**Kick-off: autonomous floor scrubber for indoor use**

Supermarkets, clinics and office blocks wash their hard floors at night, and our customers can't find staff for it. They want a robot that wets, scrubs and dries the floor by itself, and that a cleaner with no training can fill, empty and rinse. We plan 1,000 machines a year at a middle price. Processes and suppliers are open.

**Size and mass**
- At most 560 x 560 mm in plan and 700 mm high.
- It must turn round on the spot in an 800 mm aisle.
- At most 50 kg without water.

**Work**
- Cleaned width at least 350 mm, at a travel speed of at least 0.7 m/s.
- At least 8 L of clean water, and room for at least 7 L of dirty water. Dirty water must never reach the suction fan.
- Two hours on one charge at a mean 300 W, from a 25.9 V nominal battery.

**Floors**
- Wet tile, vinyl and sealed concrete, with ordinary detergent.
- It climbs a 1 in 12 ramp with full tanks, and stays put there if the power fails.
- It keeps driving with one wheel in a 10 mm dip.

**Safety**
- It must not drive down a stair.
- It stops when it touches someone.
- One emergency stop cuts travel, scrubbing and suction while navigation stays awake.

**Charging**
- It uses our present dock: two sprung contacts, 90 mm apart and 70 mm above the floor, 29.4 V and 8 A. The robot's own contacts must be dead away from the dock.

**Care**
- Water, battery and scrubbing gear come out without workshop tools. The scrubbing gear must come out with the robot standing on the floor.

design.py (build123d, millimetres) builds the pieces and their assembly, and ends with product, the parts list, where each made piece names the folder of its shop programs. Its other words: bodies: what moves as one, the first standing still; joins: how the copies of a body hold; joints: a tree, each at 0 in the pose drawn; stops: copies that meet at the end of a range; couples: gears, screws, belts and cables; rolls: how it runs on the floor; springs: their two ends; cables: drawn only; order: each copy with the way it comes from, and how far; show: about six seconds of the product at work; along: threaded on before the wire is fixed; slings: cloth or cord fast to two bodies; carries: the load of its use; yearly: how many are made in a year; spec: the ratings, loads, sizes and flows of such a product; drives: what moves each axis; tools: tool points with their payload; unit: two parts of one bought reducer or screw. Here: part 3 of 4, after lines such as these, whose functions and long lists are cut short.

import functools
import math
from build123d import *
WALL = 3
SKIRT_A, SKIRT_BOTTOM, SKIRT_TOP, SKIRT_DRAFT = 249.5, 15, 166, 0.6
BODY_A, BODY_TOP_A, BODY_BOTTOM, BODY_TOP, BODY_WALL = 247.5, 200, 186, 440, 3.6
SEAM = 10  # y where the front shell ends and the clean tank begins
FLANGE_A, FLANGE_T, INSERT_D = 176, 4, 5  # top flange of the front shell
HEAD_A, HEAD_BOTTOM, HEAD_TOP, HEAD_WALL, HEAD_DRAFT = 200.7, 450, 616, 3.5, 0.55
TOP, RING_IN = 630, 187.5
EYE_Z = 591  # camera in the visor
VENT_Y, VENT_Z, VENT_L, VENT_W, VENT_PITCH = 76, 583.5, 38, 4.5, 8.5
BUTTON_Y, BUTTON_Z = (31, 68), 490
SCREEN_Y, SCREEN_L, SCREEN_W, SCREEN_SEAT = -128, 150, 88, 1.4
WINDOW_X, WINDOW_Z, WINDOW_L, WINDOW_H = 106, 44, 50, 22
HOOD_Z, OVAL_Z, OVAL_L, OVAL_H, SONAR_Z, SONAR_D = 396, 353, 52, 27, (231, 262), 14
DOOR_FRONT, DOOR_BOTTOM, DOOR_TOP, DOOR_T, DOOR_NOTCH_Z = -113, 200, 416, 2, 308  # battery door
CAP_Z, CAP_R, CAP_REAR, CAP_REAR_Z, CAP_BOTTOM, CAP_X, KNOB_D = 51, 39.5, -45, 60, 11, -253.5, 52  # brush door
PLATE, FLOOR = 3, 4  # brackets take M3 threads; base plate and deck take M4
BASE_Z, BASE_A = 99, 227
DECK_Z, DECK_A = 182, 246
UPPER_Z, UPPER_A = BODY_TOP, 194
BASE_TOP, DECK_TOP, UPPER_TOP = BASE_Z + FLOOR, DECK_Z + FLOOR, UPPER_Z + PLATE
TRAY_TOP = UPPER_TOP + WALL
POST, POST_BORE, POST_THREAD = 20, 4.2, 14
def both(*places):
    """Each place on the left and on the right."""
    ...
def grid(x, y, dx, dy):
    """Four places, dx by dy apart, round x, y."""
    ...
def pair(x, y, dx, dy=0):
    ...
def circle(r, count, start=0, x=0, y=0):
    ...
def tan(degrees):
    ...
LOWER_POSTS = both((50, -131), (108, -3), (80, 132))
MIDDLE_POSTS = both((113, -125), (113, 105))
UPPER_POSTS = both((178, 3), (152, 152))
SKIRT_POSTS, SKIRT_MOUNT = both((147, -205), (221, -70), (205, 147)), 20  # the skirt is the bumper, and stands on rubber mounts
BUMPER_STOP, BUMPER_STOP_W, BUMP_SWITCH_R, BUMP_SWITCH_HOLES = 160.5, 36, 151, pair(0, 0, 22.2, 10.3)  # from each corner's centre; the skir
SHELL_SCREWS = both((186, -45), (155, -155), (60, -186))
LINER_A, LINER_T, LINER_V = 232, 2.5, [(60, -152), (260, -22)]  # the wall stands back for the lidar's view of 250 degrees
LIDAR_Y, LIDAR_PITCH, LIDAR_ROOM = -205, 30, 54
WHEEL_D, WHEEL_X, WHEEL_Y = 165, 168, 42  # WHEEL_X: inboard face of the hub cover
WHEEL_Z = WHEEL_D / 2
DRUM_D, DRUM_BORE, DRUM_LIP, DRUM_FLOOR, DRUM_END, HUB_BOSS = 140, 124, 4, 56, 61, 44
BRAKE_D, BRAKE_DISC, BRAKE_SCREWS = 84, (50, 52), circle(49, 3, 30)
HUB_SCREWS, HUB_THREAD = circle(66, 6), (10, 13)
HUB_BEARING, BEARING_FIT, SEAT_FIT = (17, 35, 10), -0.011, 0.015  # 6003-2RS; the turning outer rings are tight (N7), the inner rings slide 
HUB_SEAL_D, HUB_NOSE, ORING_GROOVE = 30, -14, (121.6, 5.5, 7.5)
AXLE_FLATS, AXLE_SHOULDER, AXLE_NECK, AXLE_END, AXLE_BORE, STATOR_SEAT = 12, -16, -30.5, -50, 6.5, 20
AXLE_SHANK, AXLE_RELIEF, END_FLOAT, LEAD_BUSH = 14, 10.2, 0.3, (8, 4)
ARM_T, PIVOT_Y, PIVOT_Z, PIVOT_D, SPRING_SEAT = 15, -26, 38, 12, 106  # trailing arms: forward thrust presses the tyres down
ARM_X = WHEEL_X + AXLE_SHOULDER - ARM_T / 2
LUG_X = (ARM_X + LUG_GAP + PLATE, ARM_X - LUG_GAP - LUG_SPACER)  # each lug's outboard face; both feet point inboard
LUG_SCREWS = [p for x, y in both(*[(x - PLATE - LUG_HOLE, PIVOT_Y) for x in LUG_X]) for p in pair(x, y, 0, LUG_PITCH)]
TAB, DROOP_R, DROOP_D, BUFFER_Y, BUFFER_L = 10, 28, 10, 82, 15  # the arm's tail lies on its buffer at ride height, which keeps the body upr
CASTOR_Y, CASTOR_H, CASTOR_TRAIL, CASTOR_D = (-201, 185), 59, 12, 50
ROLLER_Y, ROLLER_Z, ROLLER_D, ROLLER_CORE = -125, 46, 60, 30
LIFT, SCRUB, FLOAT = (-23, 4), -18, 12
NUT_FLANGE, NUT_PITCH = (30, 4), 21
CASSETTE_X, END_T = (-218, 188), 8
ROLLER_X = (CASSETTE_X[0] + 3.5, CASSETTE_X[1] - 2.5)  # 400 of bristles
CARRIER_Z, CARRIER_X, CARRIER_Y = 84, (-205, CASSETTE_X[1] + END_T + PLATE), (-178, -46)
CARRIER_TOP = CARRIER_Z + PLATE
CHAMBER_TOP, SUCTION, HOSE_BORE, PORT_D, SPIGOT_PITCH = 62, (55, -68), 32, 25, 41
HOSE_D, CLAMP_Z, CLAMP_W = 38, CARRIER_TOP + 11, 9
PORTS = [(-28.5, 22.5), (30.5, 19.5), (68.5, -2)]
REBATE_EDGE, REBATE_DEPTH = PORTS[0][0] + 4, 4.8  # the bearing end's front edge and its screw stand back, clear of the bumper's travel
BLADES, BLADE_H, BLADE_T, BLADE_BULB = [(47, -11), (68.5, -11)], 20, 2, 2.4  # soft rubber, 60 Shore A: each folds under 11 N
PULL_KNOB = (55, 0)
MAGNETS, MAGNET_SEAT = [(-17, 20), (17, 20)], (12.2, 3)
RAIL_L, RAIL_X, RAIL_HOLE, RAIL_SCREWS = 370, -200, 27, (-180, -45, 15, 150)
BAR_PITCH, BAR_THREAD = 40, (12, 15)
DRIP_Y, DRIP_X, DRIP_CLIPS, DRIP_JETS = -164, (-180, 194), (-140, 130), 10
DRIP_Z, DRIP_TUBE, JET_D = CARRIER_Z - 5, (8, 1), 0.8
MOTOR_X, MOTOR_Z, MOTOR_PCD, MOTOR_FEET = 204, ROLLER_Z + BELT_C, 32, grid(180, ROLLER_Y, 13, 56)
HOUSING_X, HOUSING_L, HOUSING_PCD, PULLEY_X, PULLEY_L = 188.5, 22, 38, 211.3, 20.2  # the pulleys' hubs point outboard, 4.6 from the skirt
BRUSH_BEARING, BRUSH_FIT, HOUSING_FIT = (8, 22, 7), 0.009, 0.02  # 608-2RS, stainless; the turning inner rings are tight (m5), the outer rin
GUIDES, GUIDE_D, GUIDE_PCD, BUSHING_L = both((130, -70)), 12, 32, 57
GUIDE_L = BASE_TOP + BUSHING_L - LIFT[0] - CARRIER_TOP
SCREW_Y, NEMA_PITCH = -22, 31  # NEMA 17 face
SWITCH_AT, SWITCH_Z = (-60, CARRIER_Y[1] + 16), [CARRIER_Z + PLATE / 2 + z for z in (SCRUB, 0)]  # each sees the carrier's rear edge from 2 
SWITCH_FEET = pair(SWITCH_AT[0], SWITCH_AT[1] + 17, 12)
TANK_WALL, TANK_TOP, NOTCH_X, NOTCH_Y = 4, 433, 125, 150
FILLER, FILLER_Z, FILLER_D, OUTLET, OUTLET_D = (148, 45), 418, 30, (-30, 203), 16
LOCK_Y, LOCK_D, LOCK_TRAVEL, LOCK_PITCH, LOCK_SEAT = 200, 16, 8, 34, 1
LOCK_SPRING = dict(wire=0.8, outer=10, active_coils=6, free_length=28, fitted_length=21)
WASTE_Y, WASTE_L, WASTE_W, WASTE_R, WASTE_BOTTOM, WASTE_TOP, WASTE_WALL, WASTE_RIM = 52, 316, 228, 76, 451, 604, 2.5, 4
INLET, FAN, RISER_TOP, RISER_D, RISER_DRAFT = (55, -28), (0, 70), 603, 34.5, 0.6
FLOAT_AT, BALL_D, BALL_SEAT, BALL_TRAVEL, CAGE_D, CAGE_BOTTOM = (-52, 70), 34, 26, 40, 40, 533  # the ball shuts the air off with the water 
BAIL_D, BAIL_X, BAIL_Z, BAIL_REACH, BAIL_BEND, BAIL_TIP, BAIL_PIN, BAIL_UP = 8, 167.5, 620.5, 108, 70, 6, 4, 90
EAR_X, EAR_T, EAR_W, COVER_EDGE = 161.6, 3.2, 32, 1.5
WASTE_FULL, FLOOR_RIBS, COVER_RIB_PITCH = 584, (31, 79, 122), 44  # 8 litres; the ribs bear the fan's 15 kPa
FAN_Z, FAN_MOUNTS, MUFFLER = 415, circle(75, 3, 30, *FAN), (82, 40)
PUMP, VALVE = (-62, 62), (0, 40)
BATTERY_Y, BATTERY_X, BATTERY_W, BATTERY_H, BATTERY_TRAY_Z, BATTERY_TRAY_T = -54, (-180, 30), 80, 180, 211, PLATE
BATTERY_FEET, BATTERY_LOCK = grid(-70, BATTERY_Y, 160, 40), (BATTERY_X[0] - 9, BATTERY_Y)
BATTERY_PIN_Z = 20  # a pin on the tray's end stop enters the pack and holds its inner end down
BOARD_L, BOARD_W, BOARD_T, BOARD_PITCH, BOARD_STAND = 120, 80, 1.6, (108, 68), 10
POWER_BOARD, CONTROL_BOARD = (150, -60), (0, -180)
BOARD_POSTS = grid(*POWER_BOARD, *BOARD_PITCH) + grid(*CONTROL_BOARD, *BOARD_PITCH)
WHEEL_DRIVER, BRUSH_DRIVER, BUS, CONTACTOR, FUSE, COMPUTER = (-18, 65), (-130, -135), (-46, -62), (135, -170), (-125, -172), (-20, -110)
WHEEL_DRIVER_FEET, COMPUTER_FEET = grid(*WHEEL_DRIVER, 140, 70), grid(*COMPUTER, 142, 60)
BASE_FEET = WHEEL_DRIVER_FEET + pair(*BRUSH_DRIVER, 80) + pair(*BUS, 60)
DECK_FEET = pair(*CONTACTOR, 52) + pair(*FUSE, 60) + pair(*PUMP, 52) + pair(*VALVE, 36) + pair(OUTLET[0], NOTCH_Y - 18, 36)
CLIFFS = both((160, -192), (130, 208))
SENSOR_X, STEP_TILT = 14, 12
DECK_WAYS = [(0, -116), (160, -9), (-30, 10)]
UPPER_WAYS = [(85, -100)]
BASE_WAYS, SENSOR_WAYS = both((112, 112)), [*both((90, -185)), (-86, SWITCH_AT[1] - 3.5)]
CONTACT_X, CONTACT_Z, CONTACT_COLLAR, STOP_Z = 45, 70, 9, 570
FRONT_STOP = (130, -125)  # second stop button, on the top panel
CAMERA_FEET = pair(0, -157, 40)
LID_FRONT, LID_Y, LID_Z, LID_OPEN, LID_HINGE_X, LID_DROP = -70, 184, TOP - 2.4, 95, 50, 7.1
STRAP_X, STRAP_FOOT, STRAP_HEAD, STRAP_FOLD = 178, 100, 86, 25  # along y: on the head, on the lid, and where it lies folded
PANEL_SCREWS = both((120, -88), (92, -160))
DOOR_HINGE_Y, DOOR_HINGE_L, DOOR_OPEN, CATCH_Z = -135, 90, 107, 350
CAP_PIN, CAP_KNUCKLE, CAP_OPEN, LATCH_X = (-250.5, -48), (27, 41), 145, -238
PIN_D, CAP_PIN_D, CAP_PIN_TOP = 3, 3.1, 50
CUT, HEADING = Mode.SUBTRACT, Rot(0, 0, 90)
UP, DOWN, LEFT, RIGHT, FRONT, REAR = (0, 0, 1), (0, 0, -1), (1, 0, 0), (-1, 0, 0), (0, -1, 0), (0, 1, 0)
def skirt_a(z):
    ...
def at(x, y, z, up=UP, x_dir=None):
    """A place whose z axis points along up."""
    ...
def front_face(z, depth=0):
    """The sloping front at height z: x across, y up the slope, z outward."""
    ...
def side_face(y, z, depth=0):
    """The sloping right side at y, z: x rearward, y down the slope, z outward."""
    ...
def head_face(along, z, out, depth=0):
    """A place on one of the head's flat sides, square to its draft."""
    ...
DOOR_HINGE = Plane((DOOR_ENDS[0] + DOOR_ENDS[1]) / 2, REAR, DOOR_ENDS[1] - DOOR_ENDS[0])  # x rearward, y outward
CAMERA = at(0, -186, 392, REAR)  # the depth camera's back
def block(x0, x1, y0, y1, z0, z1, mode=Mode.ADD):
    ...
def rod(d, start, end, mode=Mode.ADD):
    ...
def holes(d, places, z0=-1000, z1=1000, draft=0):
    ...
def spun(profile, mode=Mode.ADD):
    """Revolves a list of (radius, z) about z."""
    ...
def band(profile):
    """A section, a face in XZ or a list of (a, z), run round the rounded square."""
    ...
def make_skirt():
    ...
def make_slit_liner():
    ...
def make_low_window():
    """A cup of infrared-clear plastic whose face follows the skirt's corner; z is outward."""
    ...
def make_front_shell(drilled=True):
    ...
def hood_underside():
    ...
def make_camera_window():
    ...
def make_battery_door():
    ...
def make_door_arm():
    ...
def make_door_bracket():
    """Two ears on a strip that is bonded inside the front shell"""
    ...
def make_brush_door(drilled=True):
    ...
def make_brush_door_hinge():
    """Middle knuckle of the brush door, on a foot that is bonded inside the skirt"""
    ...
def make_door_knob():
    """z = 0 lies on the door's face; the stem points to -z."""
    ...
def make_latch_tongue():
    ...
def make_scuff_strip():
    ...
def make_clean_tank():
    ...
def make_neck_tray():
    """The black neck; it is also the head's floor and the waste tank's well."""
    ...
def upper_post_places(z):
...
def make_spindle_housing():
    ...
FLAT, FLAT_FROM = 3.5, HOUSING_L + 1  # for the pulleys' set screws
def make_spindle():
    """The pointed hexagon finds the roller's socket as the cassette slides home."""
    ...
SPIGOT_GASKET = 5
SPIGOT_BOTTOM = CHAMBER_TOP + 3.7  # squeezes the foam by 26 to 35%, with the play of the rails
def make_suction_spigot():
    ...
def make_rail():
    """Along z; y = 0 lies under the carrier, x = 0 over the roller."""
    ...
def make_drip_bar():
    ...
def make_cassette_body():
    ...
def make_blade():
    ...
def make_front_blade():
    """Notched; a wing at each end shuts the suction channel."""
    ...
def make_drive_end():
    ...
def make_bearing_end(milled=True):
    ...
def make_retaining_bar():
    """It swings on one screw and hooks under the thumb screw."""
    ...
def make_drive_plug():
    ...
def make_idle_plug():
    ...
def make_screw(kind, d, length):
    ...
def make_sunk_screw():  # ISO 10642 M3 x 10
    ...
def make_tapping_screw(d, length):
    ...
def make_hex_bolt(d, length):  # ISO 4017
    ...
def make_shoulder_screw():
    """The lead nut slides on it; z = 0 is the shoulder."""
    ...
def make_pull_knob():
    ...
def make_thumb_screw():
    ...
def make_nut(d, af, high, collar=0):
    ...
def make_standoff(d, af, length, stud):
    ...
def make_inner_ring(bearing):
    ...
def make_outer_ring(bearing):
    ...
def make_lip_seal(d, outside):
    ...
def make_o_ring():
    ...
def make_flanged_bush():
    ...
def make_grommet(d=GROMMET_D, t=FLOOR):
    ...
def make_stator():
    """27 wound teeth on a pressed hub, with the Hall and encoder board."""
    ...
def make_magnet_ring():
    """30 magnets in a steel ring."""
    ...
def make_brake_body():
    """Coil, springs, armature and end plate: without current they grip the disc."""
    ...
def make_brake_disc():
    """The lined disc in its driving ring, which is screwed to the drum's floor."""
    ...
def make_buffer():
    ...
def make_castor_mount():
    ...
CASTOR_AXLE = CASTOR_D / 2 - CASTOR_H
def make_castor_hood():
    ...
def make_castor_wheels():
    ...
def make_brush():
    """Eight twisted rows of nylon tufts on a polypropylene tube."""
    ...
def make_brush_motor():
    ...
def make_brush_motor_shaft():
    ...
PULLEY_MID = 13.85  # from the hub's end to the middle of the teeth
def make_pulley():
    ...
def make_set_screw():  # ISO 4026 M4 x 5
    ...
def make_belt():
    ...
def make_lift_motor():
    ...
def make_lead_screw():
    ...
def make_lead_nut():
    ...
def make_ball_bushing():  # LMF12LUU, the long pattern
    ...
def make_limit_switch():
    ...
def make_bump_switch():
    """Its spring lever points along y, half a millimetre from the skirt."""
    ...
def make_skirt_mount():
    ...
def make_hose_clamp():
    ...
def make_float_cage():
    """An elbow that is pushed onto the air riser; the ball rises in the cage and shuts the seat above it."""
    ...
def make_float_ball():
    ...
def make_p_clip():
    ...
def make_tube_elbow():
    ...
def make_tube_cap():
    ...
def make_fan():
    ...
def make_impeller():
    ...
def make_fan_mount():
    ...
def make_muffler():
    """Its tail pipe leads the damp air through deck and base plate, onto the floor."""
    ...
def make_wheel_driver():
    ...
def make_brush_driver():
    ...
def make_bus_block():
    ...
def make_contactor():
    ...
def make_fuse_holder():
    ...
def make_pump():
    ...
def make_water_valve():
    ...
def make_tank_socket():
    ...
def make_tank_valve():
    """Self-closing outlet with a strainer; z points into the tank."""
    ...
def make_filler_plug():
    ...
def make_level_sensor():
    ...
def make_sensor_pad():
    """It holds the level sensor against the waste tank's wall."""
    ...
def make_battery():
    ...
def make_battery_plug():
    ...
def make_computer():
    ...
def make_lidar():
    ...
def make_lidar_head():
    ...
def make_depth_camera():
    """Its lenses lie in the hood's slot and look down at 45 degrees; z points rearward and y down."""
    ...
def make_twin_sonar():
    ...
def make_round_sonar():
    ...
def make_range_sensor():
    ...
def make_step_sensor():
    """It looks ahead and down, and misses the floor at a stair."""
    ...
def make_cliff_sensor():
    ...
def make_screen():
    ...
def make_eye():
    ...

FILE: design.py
def make_speaker():
    with BuildPart() as speaker:
        spun([(0, -5.5), (9, -5.5), (9, -3), (18, -2), (18, 0), (16, 0), (5, -1.5), (0, -0.5)])
    return speaker.part


def make_push_button():
    with BuildPart() as button:
        spun([(0, -26), (7, -26), (7, -15), (8, -15), (8, 0), (9, 0), (9, 1.2), (8.2, 2), (6.4, 2), (6.4, 1), (6, 1), (6, 2.3), (0, 2.3)])
    return button.part


def make_stop_body():
    with BuildPart() as part:
        spun([(0, -26), (10.5, -26), (10.5, -14), (11, -14), (11, 0), (15, 0), (15, 8), (8.1, 8), (8.1, -3), (0, -3)])
    return part.part


def make_stop_head():
    with BuildPart() as head:
        spun([(0, 2), (8, 2), (8, 13), (19, 13), (20, 15), (19, 20), (13, 24), (0, 25)])
    return head.part


def make_light_strip():
    with BuildPart() as strip:
        add(band([(RING_IN + 3, HEAD_TOP), (RING_IN + 7.5, HEAD_TOP), (RING_IN + 7.5, HEAD_TOP + 1.6), (RING_IN + 3, HEAD_TOP + 1.6)]))
    return strip.part


def make_edge_strip():
    inside = SKIRT_A - WALL
    with BuildPart() as strip:
        add(band([(inside - 1.2, CAP_BOTTOM), (SKIRT_A - 0.7, CAP_BOTTOM), (SKIRT_A - 0.7, SKIRT_BOTTOM), (inside - 0.1, SKIRT_BOTTOM), (inside - 0.1, SKIRT_BOTTOM + 5), (inside - 1.2, SKIRT_BOTTOM + 5)]))
        block(-300, -200, ROLLER_Y - CAP_R - 1, CAP_REAR + 2, 0, 30, CUT)
    return strip.part


def make_lid_strap():
    """It ends the lid's swing; with the lid shut it lies folded beside the rib."""
    low, high = HEAD_TOP, LID_Z - LID_DROP
    with BuildPart() as strap:
        with BuildSketch(Plane.YZ.offset(STRAP_X)):
            with Locations((STRAP_FOLD + 100, (low + high) / 2)):
                SlotOverall(200, high - low)
                SlotOverall(200 - 1.6, high - low - 1.6, mode=CUT)
        extrude(amount=5, both=True)
        block(0, 200, STRAP_FOOT + 6, 300, 0, TOP, CUT)
        block(0, 200, STRAP_HEAD + 6, 300, low + 2, TOP, CUT)
        holes(3.2, [(STRAP_X, STRAP_FOOT)])
        holes(3.2, [(STRAP_X, STRAP_HEAD)], low + 2, TOP)
    return strap.part


def make_hinge_foot():
    """Fixed half of a friction hinge, about its axis."""
    low = HEAD_TOP - LID_Z
    with BuildPart() as foot:
        for side in (1, -1):
            block(side * 10, side * 18, -7, 2, low, low + 6)
            block(side * 10, side * 11.5, -2.4, 2, low, 0)
            rod(4.8, (side * 10, 0, 0), (side * 11.5, 0, 0))
        block(-11, 11, -2, 2, low, low + 1.5)
        rod(2.5, (-10, 0, 0), (10, 0, 0))
        holes(3, pair(0, -3, 28))
    return foot.part


def make_hinge_leaf():
    with BuildPart() as leaf:
        rod(4.8, (-9.8, 0, 0), (9.8, 0, 0))
        block(-9.8, 9.8, -2.4, -1.2, -LID_DROP - 1.2, 0)
        block(-9.8, 9.8, -18, -1.2, -LID_DROP - 1.2, -LID_DROP)
        rod(2.5, (-10, 0, 0), (10, 0, 0), CUT)
        holes(2.4, grid(0, *LEAF_HOLES))
    return leaf.part


def make_door_catch():
    """Bonded behind the bar of the opening; z is outward."""
    with BuildPart() as catch:
        block(-10, 10, -12, 12, -8, 0)
        block(-10, -0.5, -10, 10, 0, 0.6)
    return catch.part


def make_door_strike():
    with BuildPart() as strike:
        block(-10, -0.5, -10, 10, 0.6, BODY_WALL - DOOR_T)
    return strike.part

# ================================================================ places
WHEELS = [at(s * WHEEL_X, WHEEL_Y, WHEEL_Z, (s, 0, 0), UP) for s in (1, -1)]
ARMS = [(s * ARM_X, s) for s in (1, -1)]
CASTORS = [Location((0, y, CASTOR_H), (0, 0, 90)) for y in CASTOR_Y]
WINDOWS = [at(s * WINDOW_X, -skirt_a(WINDOW_Z), WINDOW_Z, FRONT, (s, 0, 0)) for s in (1, -1)]
CONTACTS = [at(x, skirt_a(z), z, tuple(Vector(0, 1, tan(SKIRT_DRAFT)).normalized())) for x, z in both((CONTACT_X, CONTACT_Z))]
LOCKS = [Pos(0, LOCK_Y, DECK_Z), Location((*BATTERY_LOCK, BATTERY_TRAY_Z), (0, 0, 90))]
LID_HINGES = [Pos(x, LID_Y, LID_Z) for x in (LID_HINGE_X, -LID_HINGE_X)]
PULLEYS = [at(PULLEY_X + PULLEY_L, ROLLER_Y, z, RIGHT, FRONT) for z in (ROLLER_Z, MOTOR_Z)]
BUTTONS = [head_face(y, BUTTON_Z, RIGHT) for y in BUTTON_Y]
STOP = head_face(0, STOP_Z, REAR)
STOPS = [STOP, at(*FRONT_STOP, TOP)]
BRUSH_MOTOR = at(MOTOR_X, ROLLER_Y, MOTOR_Z, LEFT)
KNOB = at(CAP_X, ROLLER_Y, CAP_Z, RIGHT)
CATCH = side_face(SEAM - 12, CATCH_Z, BODY_WALL).location
SWITCHES = [at(*SWITCH_AT, z, FRONT) for z in SWITCH_Z]
BUMP_SWITCHES = [p * Pos(0, BUMP_SWITCH_R, BASE_TOP) for p in CORNERS]
SKIRT_MOUNT_Z = SKIRT_TOP - WALL - SKIRT_MOUNT
BALL_Z = CAGE_BOTTOM + 2 + BALL_D / 2


def on_roller(x, way=LEFT):
    return at(x, ROLLER_Y, ROLLER_Z, way)


def on_lugs(side, above=0):
    """The outer lug's face, at the pivot or above it."""
    return at(side * LUG_X[0], PIVOT_Y, PIVOT_Z + above, (side, 0, 0))


def put(part, places, z, way=UP):
    """Copies at places on one level; way is where a screw's head points."""
    return [HEADING * at(x, y, z, way) * part for x, y in places]


if __name__ == "__main__":
    m3x6, m4x8, m5x14 = (make_screw("button", *size) for size in ((3, 6), (4, 8), (5, 14)))
    m4_nut = make_nut(4, 7, 3.2, 1.8)
    drum, hub_cover, axle, tyre, stator, magnet_ring = make_hub_drum(), make_hub_cover(), make_axle(), make_tyre(), make_stator(), make_magnet_ring()
    hub_inner, hub_outer, hub_seal = make_inner_ring(HUB_BEARING), make_outer_ring(HUB_BEARING), make_lip_seal(HUB_BEARING[0], HUB_SEAL_D)
    brush_inner, brush_outer = make_inner_ring(BRUSH_BEARING), make_outer_ring(BRUSH_BEARING)
    arm, lug, bush, sleeve, wheel_spring = make_suspension_arm(), make_pivot_lug(), make_flanged_bush(), make_pivot_sleeve(), make_wheel_spring()
    castor_mount, castor_hood, castor_wheels = make_castor_mount(), make_castor_hood(), make_castor_wheels()
    low_window, range_sensor, contact, upper_post = make_low_window(), make_range_sensor(), make_charge_contact(), make_upper_post()
    lock_button, lock_cup, lock_spring, grommet = make_lock_button(), make_lock_cup(), make_lock_spring(), make_grommet()
    rail, pulley, level_sensor, buffer, cliff_sensor = make_rail(), make_pulley(), make_level_sensor(), make_buffer(), make_cliff_sensor()
    hub_seats = [w * Pos(0, 0, z) for w in WHEELS for z in (DRUM_LIP - HUB_BEARING[2], DRUM_FLOOR)]
    brush_seats = [on_roller(HOUSING_X + HOUSING_L - k * BRUSH_BEARING[2]) for k in (2, 1)] + [on_roller(ROLLER_X[0] - 4, RIGHT)]
    under_bar = ROLLER_Z - BRUSH_BEARING[1] / 2 - 2
    bar_x = CASSETTE_X[0] - END_T / 2
    assembly = Compound(children=[
        # frame
        HEADING * Pos(0, 0, BASE_Z) * make_base_plate(),  # Base plate-1
        HEADING * Pos(0, 0, DECK_Z) * make_deck(),  # Deck-1
        HEADING * Pos(0, 0, UPPER_Z) * make_upper_deck(),  # Upper deck-1
        *put(make_lower_post(), LOWER_POSTS, BASE_TOP),  # Lower post
        *put(make_middle_post(), MIDDLE_POSTS, DECK_TOP),  # Middle post
        *[HEADING * p * upper_post for p in upper_post_places(UPPER_TOP)],  # Upper post
        *put(m5x14, LOWER_POSTS, BASE_Z, DOWN),  # Base screw
        *put(m5x14, LOWER_POSTS, DECK_TOP),  # Deck screw
        *put(m5x14, MIDDLE_POSTS, DECK_Z, DOWN),  # Post screw
        *put(m5x14, MIDDLE_POSTS, UPPER_TOP),  # Tray screw
        *put(m5x14, UPPER_POSTS, UPPER_Z, DOWN),  # Neck screw
        *put(m5x14, UPPER_POSTS, HEAD_TOP),  # Head screw
        *put(ring(7, 5.3, WALL), UPPER_POSTS, HEAD_TOP - WALL),  # Head screw sleeve
        *put(grommet, BASE_WAYS, BASE_Z),  # Base grommet
        *put(make_grommet(14), SENSOR_WAYS, BASE_Z),  # Small grommet
        *put(grommet, DECK_WAYS, DECK_Z),  # Deck grommet
        *put(make_grommet(t=PLATE), UPPER_WAYS, UPPER_Z),  # Upper grommet
        # hub motors
        *[HEADING * w * axle for w in WHEELS],  # Axle
        *[HEADING * w * Pos(0, 0, AXLE_END) * ring(LEAD_BUSH[0], 6.1, LEAD_BUSH[1]) for w in WHEELS],  # Lead bush
        *[HEADING * w * stator for w in WHEELS],  # Stator
        *[HEADING * w * make_brake_body() for w in WHEELS],  # Brake body
        *[HEADING * w * make_brake_disc() for w in WHEELS],  # Brake disc
        *[HEADING * w * Pos(x, y, DRUM_END) * make_screw("button", 4, 12) for w in WHEELS for x, y in BRAKE_SCREWS],  # Brake screw
        *[HEADING * w * drum for w in WHEELS],  # Hub drum
        *[HEADING * w * magnet_ring for w in WHEELS],  # Magnet ring
        *[HEADING * w * hub_cover for w in WHEELS],  # Hub cover
        *[HEADING * w * tyre for w in WHEELS],  # Tyre
        *[HEADING * p * hub_inner for p in hub_seats],  # Hub bearing inner ring
        *[HEADING * p * hub_outer for p in hub_seats],  # Hub bearing outer ring
        *[HEADING * w * Pos(0, 0, HUB_NOSE) * hub_seal for w in WHEELS],  # Hub seal
        *[HEADING * w * Pos(0, 0, sum(ORING_GROOVE[1:]) / 2) * make_o_ring() for w in WHEELS],  # Hub O-ring
        *[HEADING * w * Pos(0, 0, DRUM_LIP) * ring(60, 48, 4) for w in WHEELS],  # Encoder ring
        *[HEADING * w * at(x, y, 0, DOWN) * make_screw("button", 4, 12) for w in WHEELS for x, y in HUB_SCREWS],  # Hub screw
        *[HEADING * w * at(0, 0, AXLE_SHOULDER - ARM_T, DOWN) * ring(24, 13, 2.5) for w in WHEELS],  # Axle washer
        *[HEADING * w * at(0, 0, AXLE_SHOULDER - ARM_T - 2.5, DOWN) * make_nut(12, 18, 10.8, 3.6) for w in WHEELS],  # Axle nut
        # suspension and castors
        *[HEADING * at(x - ARM_T / 2, PIVOT_Y, PIVOT_Z, LEFT) * arm for x, s in ARMS],  # Suspension arm
        *[HEADING * at(x + k * ARM_T / 2, PIVOT_Y, PIVOT_Z, (k, 0, 0)) * bush for x, s in ARMS for k in (1, -1)],  # Arm bush
        *[HEADING * at(s * x, PIVOT_Y, PIVOT_Z, UP, (-s, 0, 0)) * lug for s in (1, -1) for x in LUG_X],  # Pivot lug
        *put(m4x8, LUG_SCREWS, BASE_Z - PLATE, DOWN),  # Lug screw
        *[HEADING * on_lugs(s) * make_hex_bolt(8, 50) for s in (1, -1)],  # Pivot bolt
        *[HEADING * at(x, PIVOT_Y, PIVOT_Z, (s, 0, 0)) * sleeve for x, s in ARMS],  # Pivot sleeve
        *[HEADING * on_lugs(s) * at(0, 0, -PIN_GRIP, DOWN) * ring(16, 8.4, 1.6) for s in (1, -1)],  # Pivot washer
        *[HEADING * on_lugs(s) * at(0, 0, -PIN_GRIP - 1.6, DOWN) * make_nut(8, 13, 6.8, 2.4) for s in (1, -1)],  # Pivot nut
        *put(wheel_spring, SPRINGS, SPRING_SEAT),  # Wheel spring
        *put(buffer, SPRINGS, DECK_Z),  # Spring spigot
        *put(make_sunk_screw(), SPRINGS, DECK_TOP),  # Spring spigot screw
        *put(buffer, BUFFERS, BASE_Z),  # Bump stop
        *put(make_sunk_screw(), BUFFERS, BASE_TOP),  # Bump stop screw
        *[HEADING * on_lugs(s, DROOP_R) * at(0, 0, -PLATE, DOWN) * ring(DROOP_D, 5.1, PIN_GRIP - 2 * PLATE) for s in (1, -1)],  # Droop pad
        *[HEADING * on_lugs(s, DROOP_R) * make_screw("cap", 5, 45) for s in (1, -1)],  # Droop bolt
        *[HEADING * on_lugs(s, DROOP_R) * at(0, 0, -PIN_GRIP, DOWN) * make_nut(5, 8, 4.7, 1.5) for s in (1, -1)],  # Droop nut
        *put(make_castor_bracket(), [(0, y) for y in CASTOR_Y], CASTOR_H),  # Castor bracket
        *put(m4x8, CASTOR_BOLTS, BASE_Z - PLATE, DOWN),  # Castor bracket screw
        *[HEADING * p * castor_mount for p in CASTORS],  # Castor mount
        *[HEADING * p * castor_hood for p in CASTORS],  # Castor hood
        *[HEADING * p * at(CASTOR_TRAIL, 0, CASTOR_AXLE, FRONT) * castor_wheels for p in CASTORS],  # Castor wheels
        *[HEADING * p * Pos(0, 0, PLATE) * make_nut(8, 13, 6.8, 2.4) for p in CASTORS],  # Castor nut
        # lift
        HEADING * Pos(0, SCREW_Y, BASE_TOP) * make_lift_motor(),  # Lift motor-1
        HEADING * Pos(0, SCREW_Y, BASE_TOP) * make_lead_screw(),  # Lead screw-1
        HEADING * Pos(0, SCREW_Y, CARRIER_Z) * make_lead_nut(),  # Lead nut-1
        *put(make_screw("cap", 3, 8), grid(0, SCREW_Y, NEMA_PITCH, NEMA_PITCH), BASE_Z, DOWN),  # Lift motor screw
        *put(make_shoulder_screw(), pair(0, SCREW_Y, NUT_PITCH), CARRIER_Z, DOWN),  # Lead nut screw
        *put(make_ball_bushing(), GUIDES, BASE_TOP),  # Ball bushing
        *put(make_screw("cap", 4, 10), GUIDE_SCREWS, BASE_TOP + 6),  # Bushing screw
        *put(make_guide_pin(), GUIDES, CARRIER_TOP),  # Guide pin
        *put(make_screw("button", 5, 12), GUIDES, CARRIER_Z, DOWN),  # Guide screw
        *put(ring(18, GUIDE_D - 0.1, BASE_Z - CARRIER_TOP - LIFT[1]), GUIDES, CARRIER_TOP),  # Stop sleeve
        *put(ring(15, 5.3, 1.2), GUIDES, CARRIER_TOP + GUIDE_L),  # Stop washer
        *put(make_screw("button", 5, 10), GUIDES, CARRIER_TOP + GUIDE_L + 1.2),  # Stop screw
        HEADING * Location((*SWITCH_AT, BASE_Z), (0, 0, 90)) * make_switch_bracket(),  # Switch bracket-1
        *[HEADING * p * make_limit_switch() for p in SWITCHES],  # Limit switch
        *[HEADING * p * Pos(8, 0, 7) * make_screw("cap", 3, 10) for p in SWITCHES],  # Limit switch screw
        HEADING * make_carrier(),  # Carrier-1
        *[HEADING * at(RAIL_X, ROLLER_Y, CARRIER_Z, LEFT) * Pos(0, 0, k * RAIL_L) * Rot(0, 180 * k, 0) * rail for k in (0, 1)],  # Rail
        *put(make_screw("button", 3, 10), RAIL_HOLES, CARRIER_Z - 6, DOWN),  # Rail screw
        HEADING * Pos(*SUCTION) * make_suction_spigot(),  # Suction spigot-1
        *put(m3x6, pair(*SUCTION, SPIGOT_PITCH), CARRIER_TOP + 3),  # Spigot screw
        HEADING * Pos(*SUCTION, CARRIER_TOP + 6) * ring(HOSE_D, HOSE_BORE - 0.2, 24),  # Hose cuff-1
        HEADING * Pos(*SUCTION, CLAMP_Z) * make_hose_clamp(),  # Hose clamp-1
        HEADING * Pos(*SUCTION, SPIGOT_BOTTOM - SPIGOT_GASKET) * make_spigot_gasket(),  # Spigot gasket-1
        HEADING * at(DRIP_X[0], DRIP_Y, DRIP_Z, LEFT) * make_drip_bar(),  # Drip bar-1
        HEADING * at(DRIP_X[0], DRIP_Y, DRIP_Z, LEFT) * make_tube_elbow(),  # Drip elbow-1
        HEADING * at(DRIP_X[1], DRIP_Y, DRIP_Z, LEFT) * make_tube_cap(),  # Drip cap-1
        *put(make_p_clip(), [(x, DRIP_Y) for x in DRIP_CLIPS], CARRIER_Z),  # Drip clip
        *put(m3x6, CLIP_HOLES, CARRIER_Z - 2, DOWN),  # Clip screw
        # brush drive
        HEADING * make_motor_bracket(),  # Motor bracket-1
        *put(m3x6, MOTOR_FEET, CARRIER_Z, DOWN),  # Bracket screw
        HEADING * BRUSH_MOTOR * make_brush_motor(),  # Brush motor-1
        HEADING * BRUSH_MOTOR * make_brush_motor_shaft(),  # Brush motor shaft-1
        *[HEADING * BRUSH_MOTOR * Pos(x, y, PLATE) * make_hex_bolt(4, 8) for x, y in circle(MOTOR_PCD / 2, 4, 45)],  # Brush motor screw
        HEADING * on_roller(HOUSING_X) * make_spindle_housing(),  # Spindle housing-1
        *[HEADING * on_roller(CARRIER_X[1] + 3) * Pos(x, y) * m3x6 for x, y in pair(0, 0, HOUSING_PCD)],  # Housing screw
        HEADING * on_roller(HOUSING_X) * make_spindle(),  # Spindle-1
        HEADING * on_roller(HOUSING_X) * make_lip_seal(10, BRUSH_BEARING[1]),  # Spindle seal-1
        *[HEADING * p * brush_inner for p in brush_seats],  # Brush bearing inner ring
        *[HEADING * p * brush_outer for p in brush_seats],  # Brush bearing outer ring
        HEADING * on_roller(HOUSING_X + HOUSING_L) * ring(12, 8, PULLEY_X - HOUSING_X - HOUSING_L),  # Shim-1
        *[HEADING * p * pulley for p in PULLEYS],  # Pulley
        *[HEADING * p * at(FLAT + 5, 0, 3.75, LEFT) * make_set_screw() for p in PULLEYS],  # Set screw
        HEADING * at(PULLEY_X + PULLEY_L - PULLEY_MID, ROLLER_Y, ROLLER_Z, LEFT, UP) * make_belt(),  # Belt-1
        # cassette
        HEADING * on_roller(CASSETTE_X[0]) * make_cassette_body(),  # Cassette body-1
        HEADING * on_roller(CASSETTE_X[0]) * Pos(*BLADES[0]) * make_front_blade(),  # Front blade-1
        HEADING * on_roller(CASSETTE_X[0]) * Pos(*BLADES[1]) * make_blade(),  # Blade-1
        HEADING * on_roller(CASSETTE_X[1]) * make_drive_end(),  # Drive end-1
        HEADING * on_roller(CASSETTE_X[0] - END_T) * make_bearing_end(),  # Bearing end-1
        HEADING * on_roller(CASSETTE_X[0] - END_T) * at(*PULL_KNOB, 0, DOWN) * make_pull_knob(),  # Pull knob-1
        *[HEADING * on_roller(CASSETTE_X[1] + END_T) * Pos(x, y) * make_tapping_screw(3.5, 19) for x, y in PORTS],  # Drive end screw
        *[HEADING * on_roller(CASSETTE_X[0] - END_T) * at(x, y, REBATE_DEPTH * (x < REBATE_EDGE), DOWN) * make_tapping_screw(3.5, 19) for x, y in PORTS],  # Bearing end screw
        *[HEADING * on_roller(CASSETTE_X[1] + END_T - 3) * Pos(x, y) * ring(12, 0, 3) for x, y in MAGNETS],  # Cassette magnet
        HEADING * on_roller(ROLLER_X[0]) * make_brush(),  # Brush-1
        HEADING * on_roller(ROLLER_X[1]) * make_drive_plug(),  # Drive plug-1
        HEADING * on_roller(ROLLER_X[0], RIGHT) * make_idle_plug(),  # Idle plug-1
        HEADING * at(bar_x, ROLLER_Y, under_bar, UP, REAR) * make_retaining_bar(),  # Retaining bar-1
        HEADING * at(bar_x, ROLLER_Y + BAR_PITCH / 2, under_bar, DOWN) * make_screw("button", 4, 12),  # Bar pivot screw-1
        HEADING * at(bar_x, ROLLER_Y - BAR_PITCH / 2, under_bar, DOWN) * make_thumb_screw(),  # Thumb screw-1
        # skirt
        HEADING * make_skirt(),  # Skirt-1
        HEADING * make_edge_strip(),  # Edge strip-1
        HEADING * make_slit_liner(),  # Slit liner-1
        *put(make_standoff(4, 7, SKIRT_MOUNT_Z - BASE_TOP, 6), SKIRT_POSTS, BASE_TOP),  # Skirt standoff
        *put(make_skirt_mount(), SKIRT_POSTS, SKIRT_MOUNT_Z),  # Skirt mount
        *[HEADING * p * make_bump_switch() for p in BUMP_SWITCHES],  # Bump switch
        *put(make_screw("cap", 3, 14), BUMP_SWITCH_SCREWS, BASE_TOP + 10),  # Bump switch screw
        *put(make_screw("button", 4, 12), SKIRT_POSTS, SKIRT_TOP + LINER_T),  # Skirt screw
        *[HEADING * p * low_window for p in WINDOWS],  # Low window
        *[HEADING * p * Pos(SENSOR_X, 0) * range_sensor for p in WINDOWS],  # Range sensor
        *[HEADING * at(x, y, WINDOW_Z, FRONT) * make_step_sensor() for x, y in both((WINDOW_X - SENSOR_X, -skirt_a(WINDOW_Z)))],  # Step sensor
        *[HEADING * p * contact for p in CONTACTS],  # Charge contact
        *[HEADING * p * at(0, 0, -WALL, DOWN) * ring(12, 6.4, 1.6) for p in CONTACTS],  # Contact washer
        *[HEADING * p * at(0, 0, -WALL - 1.6, DOWN) * ring(12, 6.4, 1.6) for p in CONTACTS],  # Contact ring terminal
        *[HEADING * p * at(0, 0, -WALL - 3.2, DOWN) * make_nut(6, 10, 5.2, 1.8) for p in CONTACTS],  # Contact nut
        HEADING * make_brush_door(),  # Brush door-1
        HEADING * make_brush_door_hinge(),  # Brush door hinge-1
        HEADING * Pos(*CAP_PIN, CAP_PIN_TOP - 32) * ring(PIN_D, 0, 32),  # Brush door pin-1
        HEADING * KNOB * make_door_knob(),  # Door knob-1
        HEADING * at(LATCH_X - 0.55, ROLLER_Y, CAP_Z, LEFT) * ring(20, 10.5, 0.5),  # Wave washer-1
        HEADING * at(LATCH_X, ROLLER_Y, CAP_Z, LEFT) * make_latch_tongue(),  # Latch tongue-1
        HEADING * at(LATCH_X + 1.5, ROLLER_Y, CAP_Z, LEFT) * ring(12, 4.3, 1),  # Latch washer-1
        HEADING * at(LATCH_X + 2.5, ROLLER_Y, CAP_Z, LEFT) * make_tapping_screw(3.5, 13),  # Latch screw-1
        HEADING * at(CAP_X - 1, -110, CAP_BOTTOM + 5.5, LEFT) * make_scuff_strip(),  # Scuff strip-1
        # electrics on the base plate
        HEADING * Pos(0, LIDAR_Y, BASE_TOP) * make_lidar(),  # Lidar-1
        HEADING * Pos(0, LIDAR_Y, BASE_TOP) * make_lidar_head(),  # Lidar head-1
        *put(m4x8, pair(0, LIDAR_Y, LIDAR_PITCH), BASE_Z, DOWN),  # Lidar screw
        *[HEADING * Location((x, y, BASE_Z), (0, 0, 180 * (y > 0))) * cliff_sensor for x, y in CLIFFS],  # Cliff sensor
        *put(m4x8, CLIFF_SCREWS, BASE_Z - 3, DOWN),  # Cliff sensor screw
        HEADING * Pos(*WHEEL_DRIVER, BASE_TOP) * make_wheel_driver(),  # Wheel driver-1
        HEADING * Pos(*BRUSH_DRIVER, BASE_TOP) * make_brush_driver(),  # Brush driver-1
        HEADING * Pos(*BUS, BASE_TOP) * make_bus_block(),  # Bus block-1
        *put(m4x8, BASE_FEET, BASE_TOP + 3),  # Driver screw
        *put(m4x8, SWITCH_FEET, BASE_Z - PLATE, DOWN),  # Switch bracket screw
        # on the deck
        HEADING * Pos(*CONTACTOR, DECK_TOP) * make_contactor(),  # Contactor-1
        HEADING * Pos(*FUSE, DECK_TOP) * make_fuse_holder(),  # Fuse holder-1
        HEADING * Pos(*PUMP, DECK_TOP) * make_pump(),  # Pump-1
        HEADING * Pos(*VALVE, DECK_TOP) * make_water_valve(),  # Water valve-1
        HEADING * Pos(OUTLET[0], NOTCH_Y - 18, DECK_TOP) * make_tank_socket(),  # Tank socket-1
        *put(m4x8, DECK_FEET, DECK_TOP + 3),  # Unit screw
        *put(make_standoff(3, 5.5, BOARD_STAND, 5), BOARD_POSTS, DECK_TOP),  # Board standoff
        HEADING * Pos(*POWER_BOARD, DECK_TOP + BOARD_STAND) * make_power_board(),  # Power board-1
        HEADING * Pos(*CONTROL_BOARD, DECK_TOP + BOARD_STAND) * make_control_board(),  # Control board-1
        *put(m3x6, BOARD_POSTS, DECK_TOP + BOARD_STAND + BOARD_T),  # Board screw
        *put(make_standoff(4, 7, BATTERY_TRAY_Z - DECK_TOP, 6), BATTERY_FEET, DECK_TOP),  # Tray standoff
        HEADING * Pos(0, 0, BATTERY_TRAY_Z) * make_battery_tray(),  # Battery tray-1
        *put(m4x8, BATTERY_FEET, BATTERY_TRAY_Z + BATTERY_TRAY_T),  # Battery tray screw
        HEADING * at(BATTERY_X[1], BATTERY_Y, BATTERY_TRAY_Z + BATTERY_PIN_Z, RIGHT) * make_standoff(3, 5.5, BOARD_STAND, 5),  # Battery pin-1
        HEADING * Pos(0, BATTERY_Y, BATTERY_TRAY_Z + BATTERY_TRAY_T) * make_battery(),  # Battery-1
        HEADING * Pos(BATTERY_X[0], BATTERY_Y - 24, BATTERY_TRAY_Z + BATTERY_TRAY_T + 38) * make_battery_plug(),  # Battery plug-1
        *[HEADING * p * lock_button for p in LOCKS],  # Lock button
        *[HEADING * p * lock_cup for p in LOCKS],  # Lock cup
        *[HEADING * p * Pos(0, 0, LOCK_SEAT - LOCK_SPRING["fitted_length"]) * lock_spring for p in LOCKS],  # Lock spring
        *[HEADING * p * at(x, y, -3, DOWN) * m3x6 for p in LOCKS for x, y in pair(0, 0, LOCK_PITCH)],  # Lock screw
        # middle tier
        HEADING * make_clean_tank(),  # Clean tank-1
        HEADING * Pos(*FILLER, FILLER_Z) * make_filler_plug(),  # Filler plug-1
        HEADING * at(OUTLET[0], NOTCH_Y, OUTLET[1], REAR) * make_tank_valve(),  # Tank valve-1
        HEADING * at(OUTLET[0], NOTCH_Y - 7, OUTLET[1] + 21, REAR, UP) * level_sensor,  # Level sensor-1
        HEADING * make_front_shell(),  # Front shell-1
        *put(ring(INSERT_D, 4, -FLANGE_T), SHELL_SCREWS, BODY_TOP),  # Shell insert
        *put(make_screw("button", 4, 10), SHELL_SCREWS, TRAY_TOP),  # Shell screw
        HEADING * hood_underside() * make_camera_window(),  # Camera window-1
        HEADING * front_face(OVAL_Z).location * make_twin_sonar(),  # Twin sonar-1
        *[HEADING * front_face(z).location * make_round_sonar() for z in SONAR_Z],  # Round sonar
        HEADING * make_battery_door(),  # Battery door-1
        HEADING * DOOR_HINGE.location * make_door_arm(),  # Door arm-1
        HEADING * DOOR_HINGE.location * make_door_bracket(),  # Door bracket-1
        HEADING * DOOR_HINGE.location * Pos(0, 0, -55) * ring(PIN_D, 0, 110),  # Door pin-1
        HEADING * CATCH * make_door_catch(),  # Door catch-1
        HEADING * CATCH * make_door_strike(),  # Door strike-1
        HEADING * make_camera_bracket(),  # Camera bracket-1
        *put(make_screw("button", 4, 14), CAMERA_FEET, TRAY_TOP),  # Camera bracket screw
        *put(m4_nut, CAMERA_FEET, UPPER_Z - 2, DOWN),  # Camera bracket nut
        HEADING * CAMERA * make_depth_camera(),  # Depth camera-1
        *[HEADING * CAMERA * Pos(x, y, 2) * m3x6 for x, y in pair(0, 0, 45)],  # Camera screw
        HEADING * Pos(*FAN, FAN_Z) * make_fan(),  # Fan-1
        HEADING * Pos(*FAN, FAN_Z) * make_impeller(),  # Impeller-1
        HEADING * Pos(*FAN, FAN_Z + 1) * ring(38, HOSE_BORE - 1, 22),  # Fan cuff-1
        HEADING * Pos(*MUFFLER, FAN_Z) * make_muffler(),  # Muffler-1
        *put(make_fan_mount(), FAN_MOUNTS, FAN_Z),  # Fan mount
        *put(make_screw("button", 4, 12), FAN_MOUNTS, TRAY_TOP),  # Mount screw
        *put(m4x8, FAN_MOUNTS, FAN_Z - 3, DOWN),  # Fan screw
        # head
        HEADING * make_neck_tray(),  # Neck tray-1
        HEADING * Pos(*COMPUTER, TRAY_TOP) * make_computer(),  # Computer-1

        *put(make_screw("button", 4, 16), COMPUTER_FEET, TRAY_TOP + 3),  # Computer screw
        *put(m4_nut, COMPUTER_FEET, UPPER_Z, DOWN),  # Computer nut
        *put(make_port_gasket(), [INLET, FAN], TRAY_TOP),  # Port gasket
        HEADING * make_waste_tank(),  # Waste tank-1
        HEADING * make_float_cage(),  # Float cage-1
        HEADING * Pos(*FLOAT_AT, BALL_Z) * make_float_ball(),  # Float ball-1
        HEADING * Pos(*FLOAT_AT, CAGE_BOTTOM) * make_filter(),  # Filter-1
        HEADING * Pos(0, WASTE_Y, BAIL_Z) * make_bail(),  # Bail-1
        *[HEADING * at(s * (EAR_X - EAR_T / 2), WASTE_Y, BAIL_Z, (s, 0, 0)) * ring(BAIL_PIN + 0.012, 0, 10) for s in (1, -1)],  # Bail pin
        HEADING * Pos(0, 0, COVER_Z - GASKET_T) * make_tank_gasket(),  # Tank gasket-1
        HEADING * make_tank_cover(),  # Tank cover-1
        HEADING * at(UPPER_POSTS[0][0] - POST / 2, UPPER_POSTS[0][1], WASTE_FULL, RIGHT) * make_sensor_pad(),  # Sensor pad-1
        HEADING * at(UPPER_POSTS[0][0] - POST / 2 - 5, UPPER_POSTS[0][1], WASTE_FULL, RIGHT) * level_sensor,  # Level sensor-2
        HEADING * make_head_shell(),  # Head shell-1
        HEADING * make_visor(),  # Visor-1
        HEADING * head_face(0, EYE_Z, FRONT, HEAD_WALL) * make_eye(),  # Head camera-1
        HEADING * head_face(VENT_Y - 13, VENT_Z, RIGHT, HEAD_WALL) * make_speaker(),  # Speaker-1
        *[HEADING * p * make_push_button() for p in BUTTONS],  # Push button
        *[HEADING * p * at(0, 0, -HEAD_WALL, DOWN) * make_nut(16, 18, 3) for p in BUTTONS],  # Button nut
        *[HEADING * p * make_stop_body() for p in STOPS],  # Stop button body
        *[HEADING * p * make_stop_head() for p in STOPS],  # Stop button head
        *[HEADING * p * at(0, 0, -t, DOWN) * make_nut(22, 27, 5) for p, t in zip(STOPS, (HEAD_WALL, WALL))],  # Stop button nut
        HEADING * make_light_strip(),  # Light strip-1
        HEADING * make_light_ring(),  # Light ring-1
        HEADING * make_top_panel(),  # Top panel-1
        HEADING * Pos(0, SCREEN_Y, TOP) * make_screen(),  # Screen-1
        *put(make_tapping_screw(2.9, 13), PANEL_SCREWS, HEAD_TOP - WALL, DOWN),  # Panel screw
        HEADING * make_lid(),  # Lid-1
        *[HEADING * p * make_hinge_foot() for p in LID_HINGES],  # Lid hinge foot
        *[HEADING * p * make_hinge_leaf() for p in LID_HINGES],  # Lid hinge leaf
        *put(make_screw("button", 3, 8), LID_FOOT_SCREWS, HEAD_TOP - WALL, DOWN),  # Hinge foot screw
        *put(make_tapping_screw(2.2, 6.5), LID_LEAF_SCREWS, LID_Z - LID_DROP - 1.2, DOWN),  # Hinge leaf screw
        HEADING * make_lid_strap(),  # Lid strap-1
        HEADING * at(STRAP_X, STRAP_HEAD, LID_Z - LID_DROP - 0.8, DOWN) * make_tapping_screw(2.9, 6.5),  # Strap screw-1
        HEADING * at(STRAP_X, STRAP_FOOT, HEAD_TOP - WALL, DOWN) * make_screw("button", 3, 8),  # Strap bolt-1
        HEADING * Pos(STRAP_X, STRAP_FOOT, HEAD_TOP + 0.8) * make_nut(3, 5.5, 2.4, 1.6),  # Strap nut-1
    ])


# ================================================================ product
def world(*v):
    """A point or direction of the robot's frame, as the product stands."""
    return [round(c, 6) for c in (HEADING * Pos(*v)).position]


def copies(name, first, last=None):
    """Copies first to last; with one number, all from 1."""
    return [f"{name}-{k}" for k in (range(first, last + 1) if last else range(1, first + 1))]


def one(*names, k=1):
    return [f"{name}-{k}" for name in names]


def of(k, name, each):
    """The k-th set of so many copies."""
    return copies(name, (k - 1) * each + 1, k * each)


def made(material, finish, *names, **more):
    return {name: {"folder": name.lower().replace(" ", "_"), "material": material, "finish": finish, **more} for name in names}


def standard(size, *names):
    return {name: {"bought": size} for name in names}


def unit(name, material, finish, grams, *threads, **more):
    return {"bought": name, "material": material, "finish": finish, "grams": grams, **({"threads": [t for group in threads for t in group]} if threads else {}), **more}


def tapped(d, places, z0, z1, male=False):
    return [{"male": male, "d": d, "pitch": {3: 0.5, 4: 0.7, 8: 1.25}.get(d, 1), "from": [x, y, z0], "to": [x, y, z1]} for x, y in places]


def standoff(d, length, stud, grams):
    return unit(f"male-female hexagon standoff M{d} x {length:g} + {stud}", "steel", "zinc steel", grams, tapped(d, AXIS, 0, -stud, True), tapped(d, AXIS, length, length - min(12, length - 3)))


AXIS = [(0, 0)]
WHITE, BLACK, ORANGE, GREY = "#ececee plastic", "#0c0c0d plastic", "#e2470f plastic", "#8d9096 plastic"
RUBBER, STEEL, ALUMINIUM, STAINLESS = "black rubber", "mild steel S235", "aluminium 6061-T6", "stainless steel 304"
HUB_MOTOR = "frameless outer-rotor brushless motor 124 x 24, 24 V 120 W, 5 N m, with Hall and encoder board"
BRAKE = "spring-applied brake 84 x 16 with outer driving ring, 24 V 9 W, 5 N m"
CASTOR = "swivel castor with two soft wheels of 50 mm, stem M8, 40 kg"
FLOAT_VALVE = "ball float shut-off with cage and elbow, for a 32 mm riser"
BUFFER = "conical rubber buffer 19 x 15, female M3"
LIFT_UNIT = "NEMA 17 stepper motor with lead screw Tr8 x 2 and nut, 24 V 1.2 A"
GEAR_MOTOR = "brushless planetary gear motor 42 mm, 24 V 80 W, 5:1, 600 rpm, with Hall sensors"
FAN_UNIT = "brushless bypass suction motor with fan, 130 mm, 24 V 180 W, 15 kPa, with driver"
LIDAR_UNIT = "2D lidar with spindle motor, 25 m, 5 V 2 W"
STOP_UNIT = "emergency stop button 22 mm, latching, two NC contacts"
LID_HINGE = "torque hinge 36 mm, 0.6 N m"

PIECES = {
    **made("ABS", WHITE, "Skirt", "Front shell", "Battery door", "Head shell", "Top panel", "Lid"),
    **made("ABS", BLACK, "Slit liner", "Neck tray", "Lock cup"),
    **made("PC-ABS", BLACK, "Brush door"),
    **made("PC-ABS", ORANGE, "Door knob"),
    **made("PC", BLACK, "Low window", "Camera window", "Visor"),
    **made("PC", "#f1e9a0 plastic", "Light ring"),
    **made("PC", "#b8571c plastic", "Scuff strip"),
    **made("HDPE", WHITE, "Clean tank"),
    **made("PP", GREY, "Waste tank"),
    **made("ABS", GREY, "Tank cover"),
    **made("PA12", BLACK, "Door bracket", "Brush door hinge"),
    **made("foam", "#303032 foam", "Tank gasket", "Port gasket", "Spigot gasket", "Filter"),
    **made("rubber NR", "#55575a rubber", "Tyre"),
    **made("rubber NR", "#c9a24a rubber", "Blade", "Front blade"),
    **made(STEEL, "zinc steel", "Base plate", "Carrier", "Castor bracket", "Pivot lug", "Battery tray", "Camera bracket", "Switch bracket", "Motor bracket"),
    **made("structural steel S355", "zinc steel", "Suspension arm"),
    **made(STEEL, "#0c0c0d paint", "Deck"),  # its edge lies in the black slit
    **made("aluminium 5052-H32", "aluminium", "Upper deck"),
    **made("aluminium 6063-T6", "aluminium", "Lower post", "Middle post", "Upper post", "Cassette body", "Rail", "Door arm"),
    **made("aluminium A356", "aluminium", "Hub drum", "Hub cover"),
    **made(ALUMINIUM, "aluminium", "Spindle housing", "Suction spigot", "Idle plug", "Drive end"),
    **made(STAINLESS, "stainless steel", "Latch tongue", "Retaining bar", "Drip bar", "Bail"),
    **made("stainless steel 303", "stainless steel", "Spindle", "Pivot sleeve"),
    **made("steel C45", "steel", "Axle"),
    **made("hardened shaft steel", "chrome", "Guide pin"),
    **made("acetal (POM)", BLACK, "Bearing end", "Drive plug"),
    **made("acetal (POM)", ORANGE, "Lock button"),
    **made("brass C360", "nickel", "Charge contact"),
    **made("spring steel", "blackened steel", "Wheel spring"),
    **made(STAINLESS, "stainless steel", "Lock spring"),
    **made("FR4", "green plastic", "Power board", "Control board"),
    # Machine screws without a locking nut have a nylon locking patch; the thumb screw has none.
    **standard("ISO7380 M3x6", "Spigot screw", "Board screw", "Lock screw", "Camera screw", "Clip screw", "Bracket screw", "Housing screw"),
    **standard("ISO7380 M3x8", "Hinge foot screw", "Strap bolt"),
    **standard("ISO7380 M3x10", "Rail screw"),
    **standard("ISO4762 M3x8", "Lift motor screw"),
    **standard("ISO4762 M3x10", "Limit switch screw"),
    **standard("ISO4762 M3x14", "Bump switch screw"),
    **standard("ISO10642 M3x10", "Bump stop screw", "Spring spigot screw"),
    **standard("ISO7380 M4x8", "Lidar screw", "Battery tray screw", "Fan screw", "Cliff sensor screw", "Driver screw", "Switch bracket screw", "Unit screw", "Lug screw", "Castor bracket screw"),
    **standard("ISO4017 M4x8", "Brush motor screw"),
    **standard("ISO7380 M4x10", "Shell screw"),
    **standard("ISO7380 M4x12", "Hub screw", "Brake screw", "Bar pivot screw", "Mount screw"),
    "Skirt screw": {"bought": "ISO7380 M4x12", "finish": "blackened steel"},
    **standard("ISO7380 M4x14", "Camera bracket screw"),
    **standard("ISO7380 M4x16", "Computer screw"),
    **standard("ISO10511 M3", "Strap nut"),
    **standard("ISO10511 M4", "Camera bracket nut", "Computer nut"),
    **standard("ISO4762 M4x10", "Bushing screw"),
    **standard("ISO7380 M5x10", "Stop screw"),
    **standard("ISO7380 M5x12", "Guide screw"),
    **standard("ISO7380 M5x14", "Base screw", "Deck screw", "Post screw", "Neck screw", "Head screw", "Tray screw"),
    **standard("ISO4762 M5x45", "Droop bolt"),
    **standard("ISO7040 M5", "Droop nut"),
    **standard("ISO4026 M4x5", "Set screw"),
    **standard("TAPPING 3.5x19", "Drive end screw", "Bearing end screw"),
    **standard("TAPPING 3.5x13", "Latch screw"),
    **standard("TAPPING 2.9x13", "Panel screw"),
    **standard("TAPPING 2.9x6.5", "Strap screw"),
    **standard("TAPPING 2.2x6.5", "Hinge leaf screw"),
    **standard("ISO10511 M12x1.25", "Axle nut"),  # 25 N m
    **standard("ISO7089 M12", "Axle washer"),
    **standard("ISO7040 M8", "Pivot nut", "Castor nut"),
    **standard("ISO4017 M8x50", "Pivot bolt"),
    **standard("ISO7089 M8", "Pivot washer"),
    **standard("ISO7040 M6", "Contact nut"),
    **standard("ISO7089 M6", "Contact washer"),
    **standard("ISO2338 4x10", "Bail pin"),
    **standard("INSERT M4x4", "Shell insert"),
    **standard("ISO2338 3x32", "Brush door pin"),
    **standard("ISO2338 3x110", "Door pin"),
    **standard("BEARING 6003", "Hub bearing inner ring", "Hub bearing outer ring"),
    **standard("BEARING 608", "Brush bearing inner ring", "Brush bearing outer ring"),
    **standard("ORING 121.5x1.5", "Hub O-ring"),
    **standard("MAGNET 12x3", "Cassette magnet"),
    **{name: unit(f"rubber grommet 30 x 25, for {t} mm plate", "rubber", RUBBER, 3) for name, t in (("Base grommet", FLOOR), ("Deck grommet", FLOOR), ("Upper grommet", PLATE))},
    "Wave washer": unit("wave spring washer 10.5 x 20 x 0.25, free height 1.5, 20 N", "stainless spring steel 301", "stainless steel", 0.5),
    "Small grommet": unit("rubber grommet 14 x 9, for 4 mm plate", "rubber", RUBBER, 1),
    "Lead bush": unit("rubber cable seal 8 x 6", "rubber", RUBBER, 0.1),
    "Latch washer": unit("large washer M4, 4.3 x 12 x 1", "stainless steel", "stainless steel", 0.8),
    "Stop washer": unit("large washer M5, 5.3 x 15 x 1.2", "steel", "zinc steel", 1.4),
    "Stop sleeve": unit("nylon spacer 11.9 x 18 x 8", "PA6", WHITE, 1.4),
    "Shim": unit("shim ring 8 x 12 x 0.8", "stainless steel", "stainless steel", 0.4),
    "Thumb screw": unit("knurled thumb screw M4 x 10", "stainless steel", "stainless steel", 5, tapped(4, AXIS, 0, -10, True)),
    "Lead nut screw": unit("shoulder screw 4 x 16, M3", "stainless steel", "stainless steel", 2.7, tapped(3, AXIS, 0, -6, True)),
    "Head screw sleeve": unit("steel spacer 5.3 x 7 x 3", "steel", "zinc steel", 0.4),
    "Pull knob": unit("mushroom knob 16, stud M4 x 8", "PA6", ORANGE, 3.5, tapped(4, AXIS, 0, -8, True)),
    "Skirt standoff": standoff(4, SKIRT_MOUNT_Z - BASE_TOP, 6, 13),
    "Skirt mount": unit("rubber bobbin mount 15 x 20, male-female M4, 4 N/mm in shear", "rubber", RUBBER, 8, tapped(4, AXIS, 0, -10, True), tapped(4, AXIS, SKIRT_MOUNT, SKIRT_MOUNT - 8)),
    "Bump switch": unit("sealed miniature microswitch with spring lever, normally closed", "PBT", BLACK, 8),
    "Battery pin": standoff(3, BOARD_STAND, 5, 2),
    "Tray standoff": standoff(4, BATTERY_TRAY_Z - DECK_TOP, 6, 7),
    "Board standoff": standoff(3, BOARD_STAND, 5, 2),
    "Stator": unit(HUB_MOTOR, "steel", "copper", 1150),
    "Magnet ring": unit(HUB_MOTOR, "steel", "blackened steel", 430),
    "Brake body": unit(BRAKE, "steel", "zinc steel", 470),
    "Brake disc": unit(BRAKE, "aluminium", "aluminium", 80, tapped(4, BRAKE_SCREWS, DRUM_FLOOR, DRUM_FLOOR - 8)),
    "Encoder ring": unit("magnetic encoder ring 60 x 48 x 4, 1024 counts", "ferrite", BLACK, 14),
    "Hub seal": unit("shaft seal 17 x 30 x 7, NBR", "rubber NBR", RUBBER, 6),
    "Spindle seal": unit("shaft seal 10 x 22 x 7, NBR", "rubber NBR", RUBBER, 4),
    "Arm bush": unit("flanged polymer bush 12 x 14 x 7, fibre filled, 80 MPa", "PA6-GF30", GREY, 0.6),
    **{name: unit(BUFFER, "rubber", RUBBER, 6, tapped(3, AXIS, 0, -7)) for name in ("Bump stop", "Spring spigot")},
    "Droop pad": unit("polyurethane tube 10 x 5, 90 Shore A, 29 long", "rubber", RUBBER, 2),
    "Castor mount": unit(CASTOR, "steel", "zinc steel", 15, tapped(8, AXIS, 0, 15, True)),
    "Castor hood": unit(CASTOR, "PA6", BLACK, 18),
    "Castor wheels": unit(CASTOR, "PA6", GREY, 40),
    "Lift motor": unit(LIFT_UNIT, "steel", "blackened steel", 230, tapped(3, grid(0, 0, NEMA_PITCH, NEMA_PITCH), 0, 4.5)),
    "Lead screw": unit(LIFT_UNIT, "stainless steel", "stainless steel", 30),
    "Lead nut": unit(LIFT_UNIT, "brass", "brass", 26),
    "Ball bushing": unit("long flanged linear ball bush LMF12LUU, sealed, 10.9 N m static moment", "steel", "steel", 110),
    "Limit switch": unit("inductive proximity switch, 4 mm, 5 V", "PBT", "#d9b31c plastic", 10),
    "Brush motor": unit(GEAR_MOTOR, "steel", "blackened steel", 680, tapped(4, circle(MOTOR_PCD / 2, 4, 45), 0, -8)),
    "Brush motor shaft": unit(GEAR_MOTOR, "steel", "steel", 12),
    "Pulley": unit("timing pulley HTD 3M, 30 teeth, 9 wide, bore 8", "aluminium", "aluminium", 24, [{"male": False, "d": 4, "pitch": 0.7, "from": [10, 0, 3.75], "to": [4, 0, 3.75]}]),
    "Belt": unit("timing belt HTD 225-3M-9", "rubber", RUBBER, 6),
    "Brush": unit("roller brush 60 x 400, nylon bristles on a PP tube", "nylon bristles", "#2c55a0 plastic", 260),
    "Drip clip": unit("nylon P-clip 8", "PA6", BLACK, 1),
    "Drip elbow": unit("push-in elbow, 8 to 6", "PBT", BLACK, 5),
    "Drip cap": unit("push-in cap 8", "PBT", BLACK, 2),
    "Edge strip": unit("push-on edge trim, TPE", "TPE", RUBBER, 45),
    "Range sensor": unit("time-of-flight range sensor, 5 V 0.2 W", "ABS", BLACK, 3),
    "Step sensor": unit("time-of-flight range sensor with tilted lens, I2C, 100 Hz, 5 V 0.2 W", "ABS", BLACK, 3),
    "Cliff sensor": unit("infrared cliff sensor, 5 V 0.1 W, PNP output 100 mA, on while it sees the floor", "ABS", BLACK, 7),
    "Contact ring terminal": unit("ring terminal M6", "copper", "tin", 1.1),
    "Lidar": unit(LIDAR_UNIT, "ABS", BLACK, 150, tapped(4, pair(0, 0, LIDAR_PITCH), 0, 8)),
    "Lidar head": unit(LIDAR_UNIT, "PC", "#1b1d24 plastic", 30),
    "Wheel driver": unit("dual hub motor servo driver, 24 V 2 x 15 A, CAN, with two brake outputs", "aluminium", "#26282c paint", 420),
    "Brush driver": unit("brushless motor driver, 24 V 8 A", "aluminium", "#26282c paint", 110),
    "Bus block": unit("two-pole bus bar block, 60 A", "PA6", BLACK, 55),
    "Contactor": unit("DC contactor, 24 V coil, 50 A", "PA6", BLACK, 150),
    "Fuse holder": unit("fuse holder with MIDI fuse 40 A", "PA6", BLACK, 35),
    "Pump": unit("diaphragm water pump, 24 V 6 W, 300 mL/min", "PP", GREY, 170),
    "Water valve": unit("solenoid water valve, 24 V 3 W, normally shut", "PP", WHITE, 70),
    "Tank socket": unit("quick coupling socket for 6 mm tube", "ABS", WHITE, 25),
    "Tank valve": unit("self-closing coupling plug with strainer, spin-weld", "HDPE", WHITE, 8),
    "Filler plug": unit("vented tank plug 30, EPDM", "rubber EPDM", RUBBER, 6),
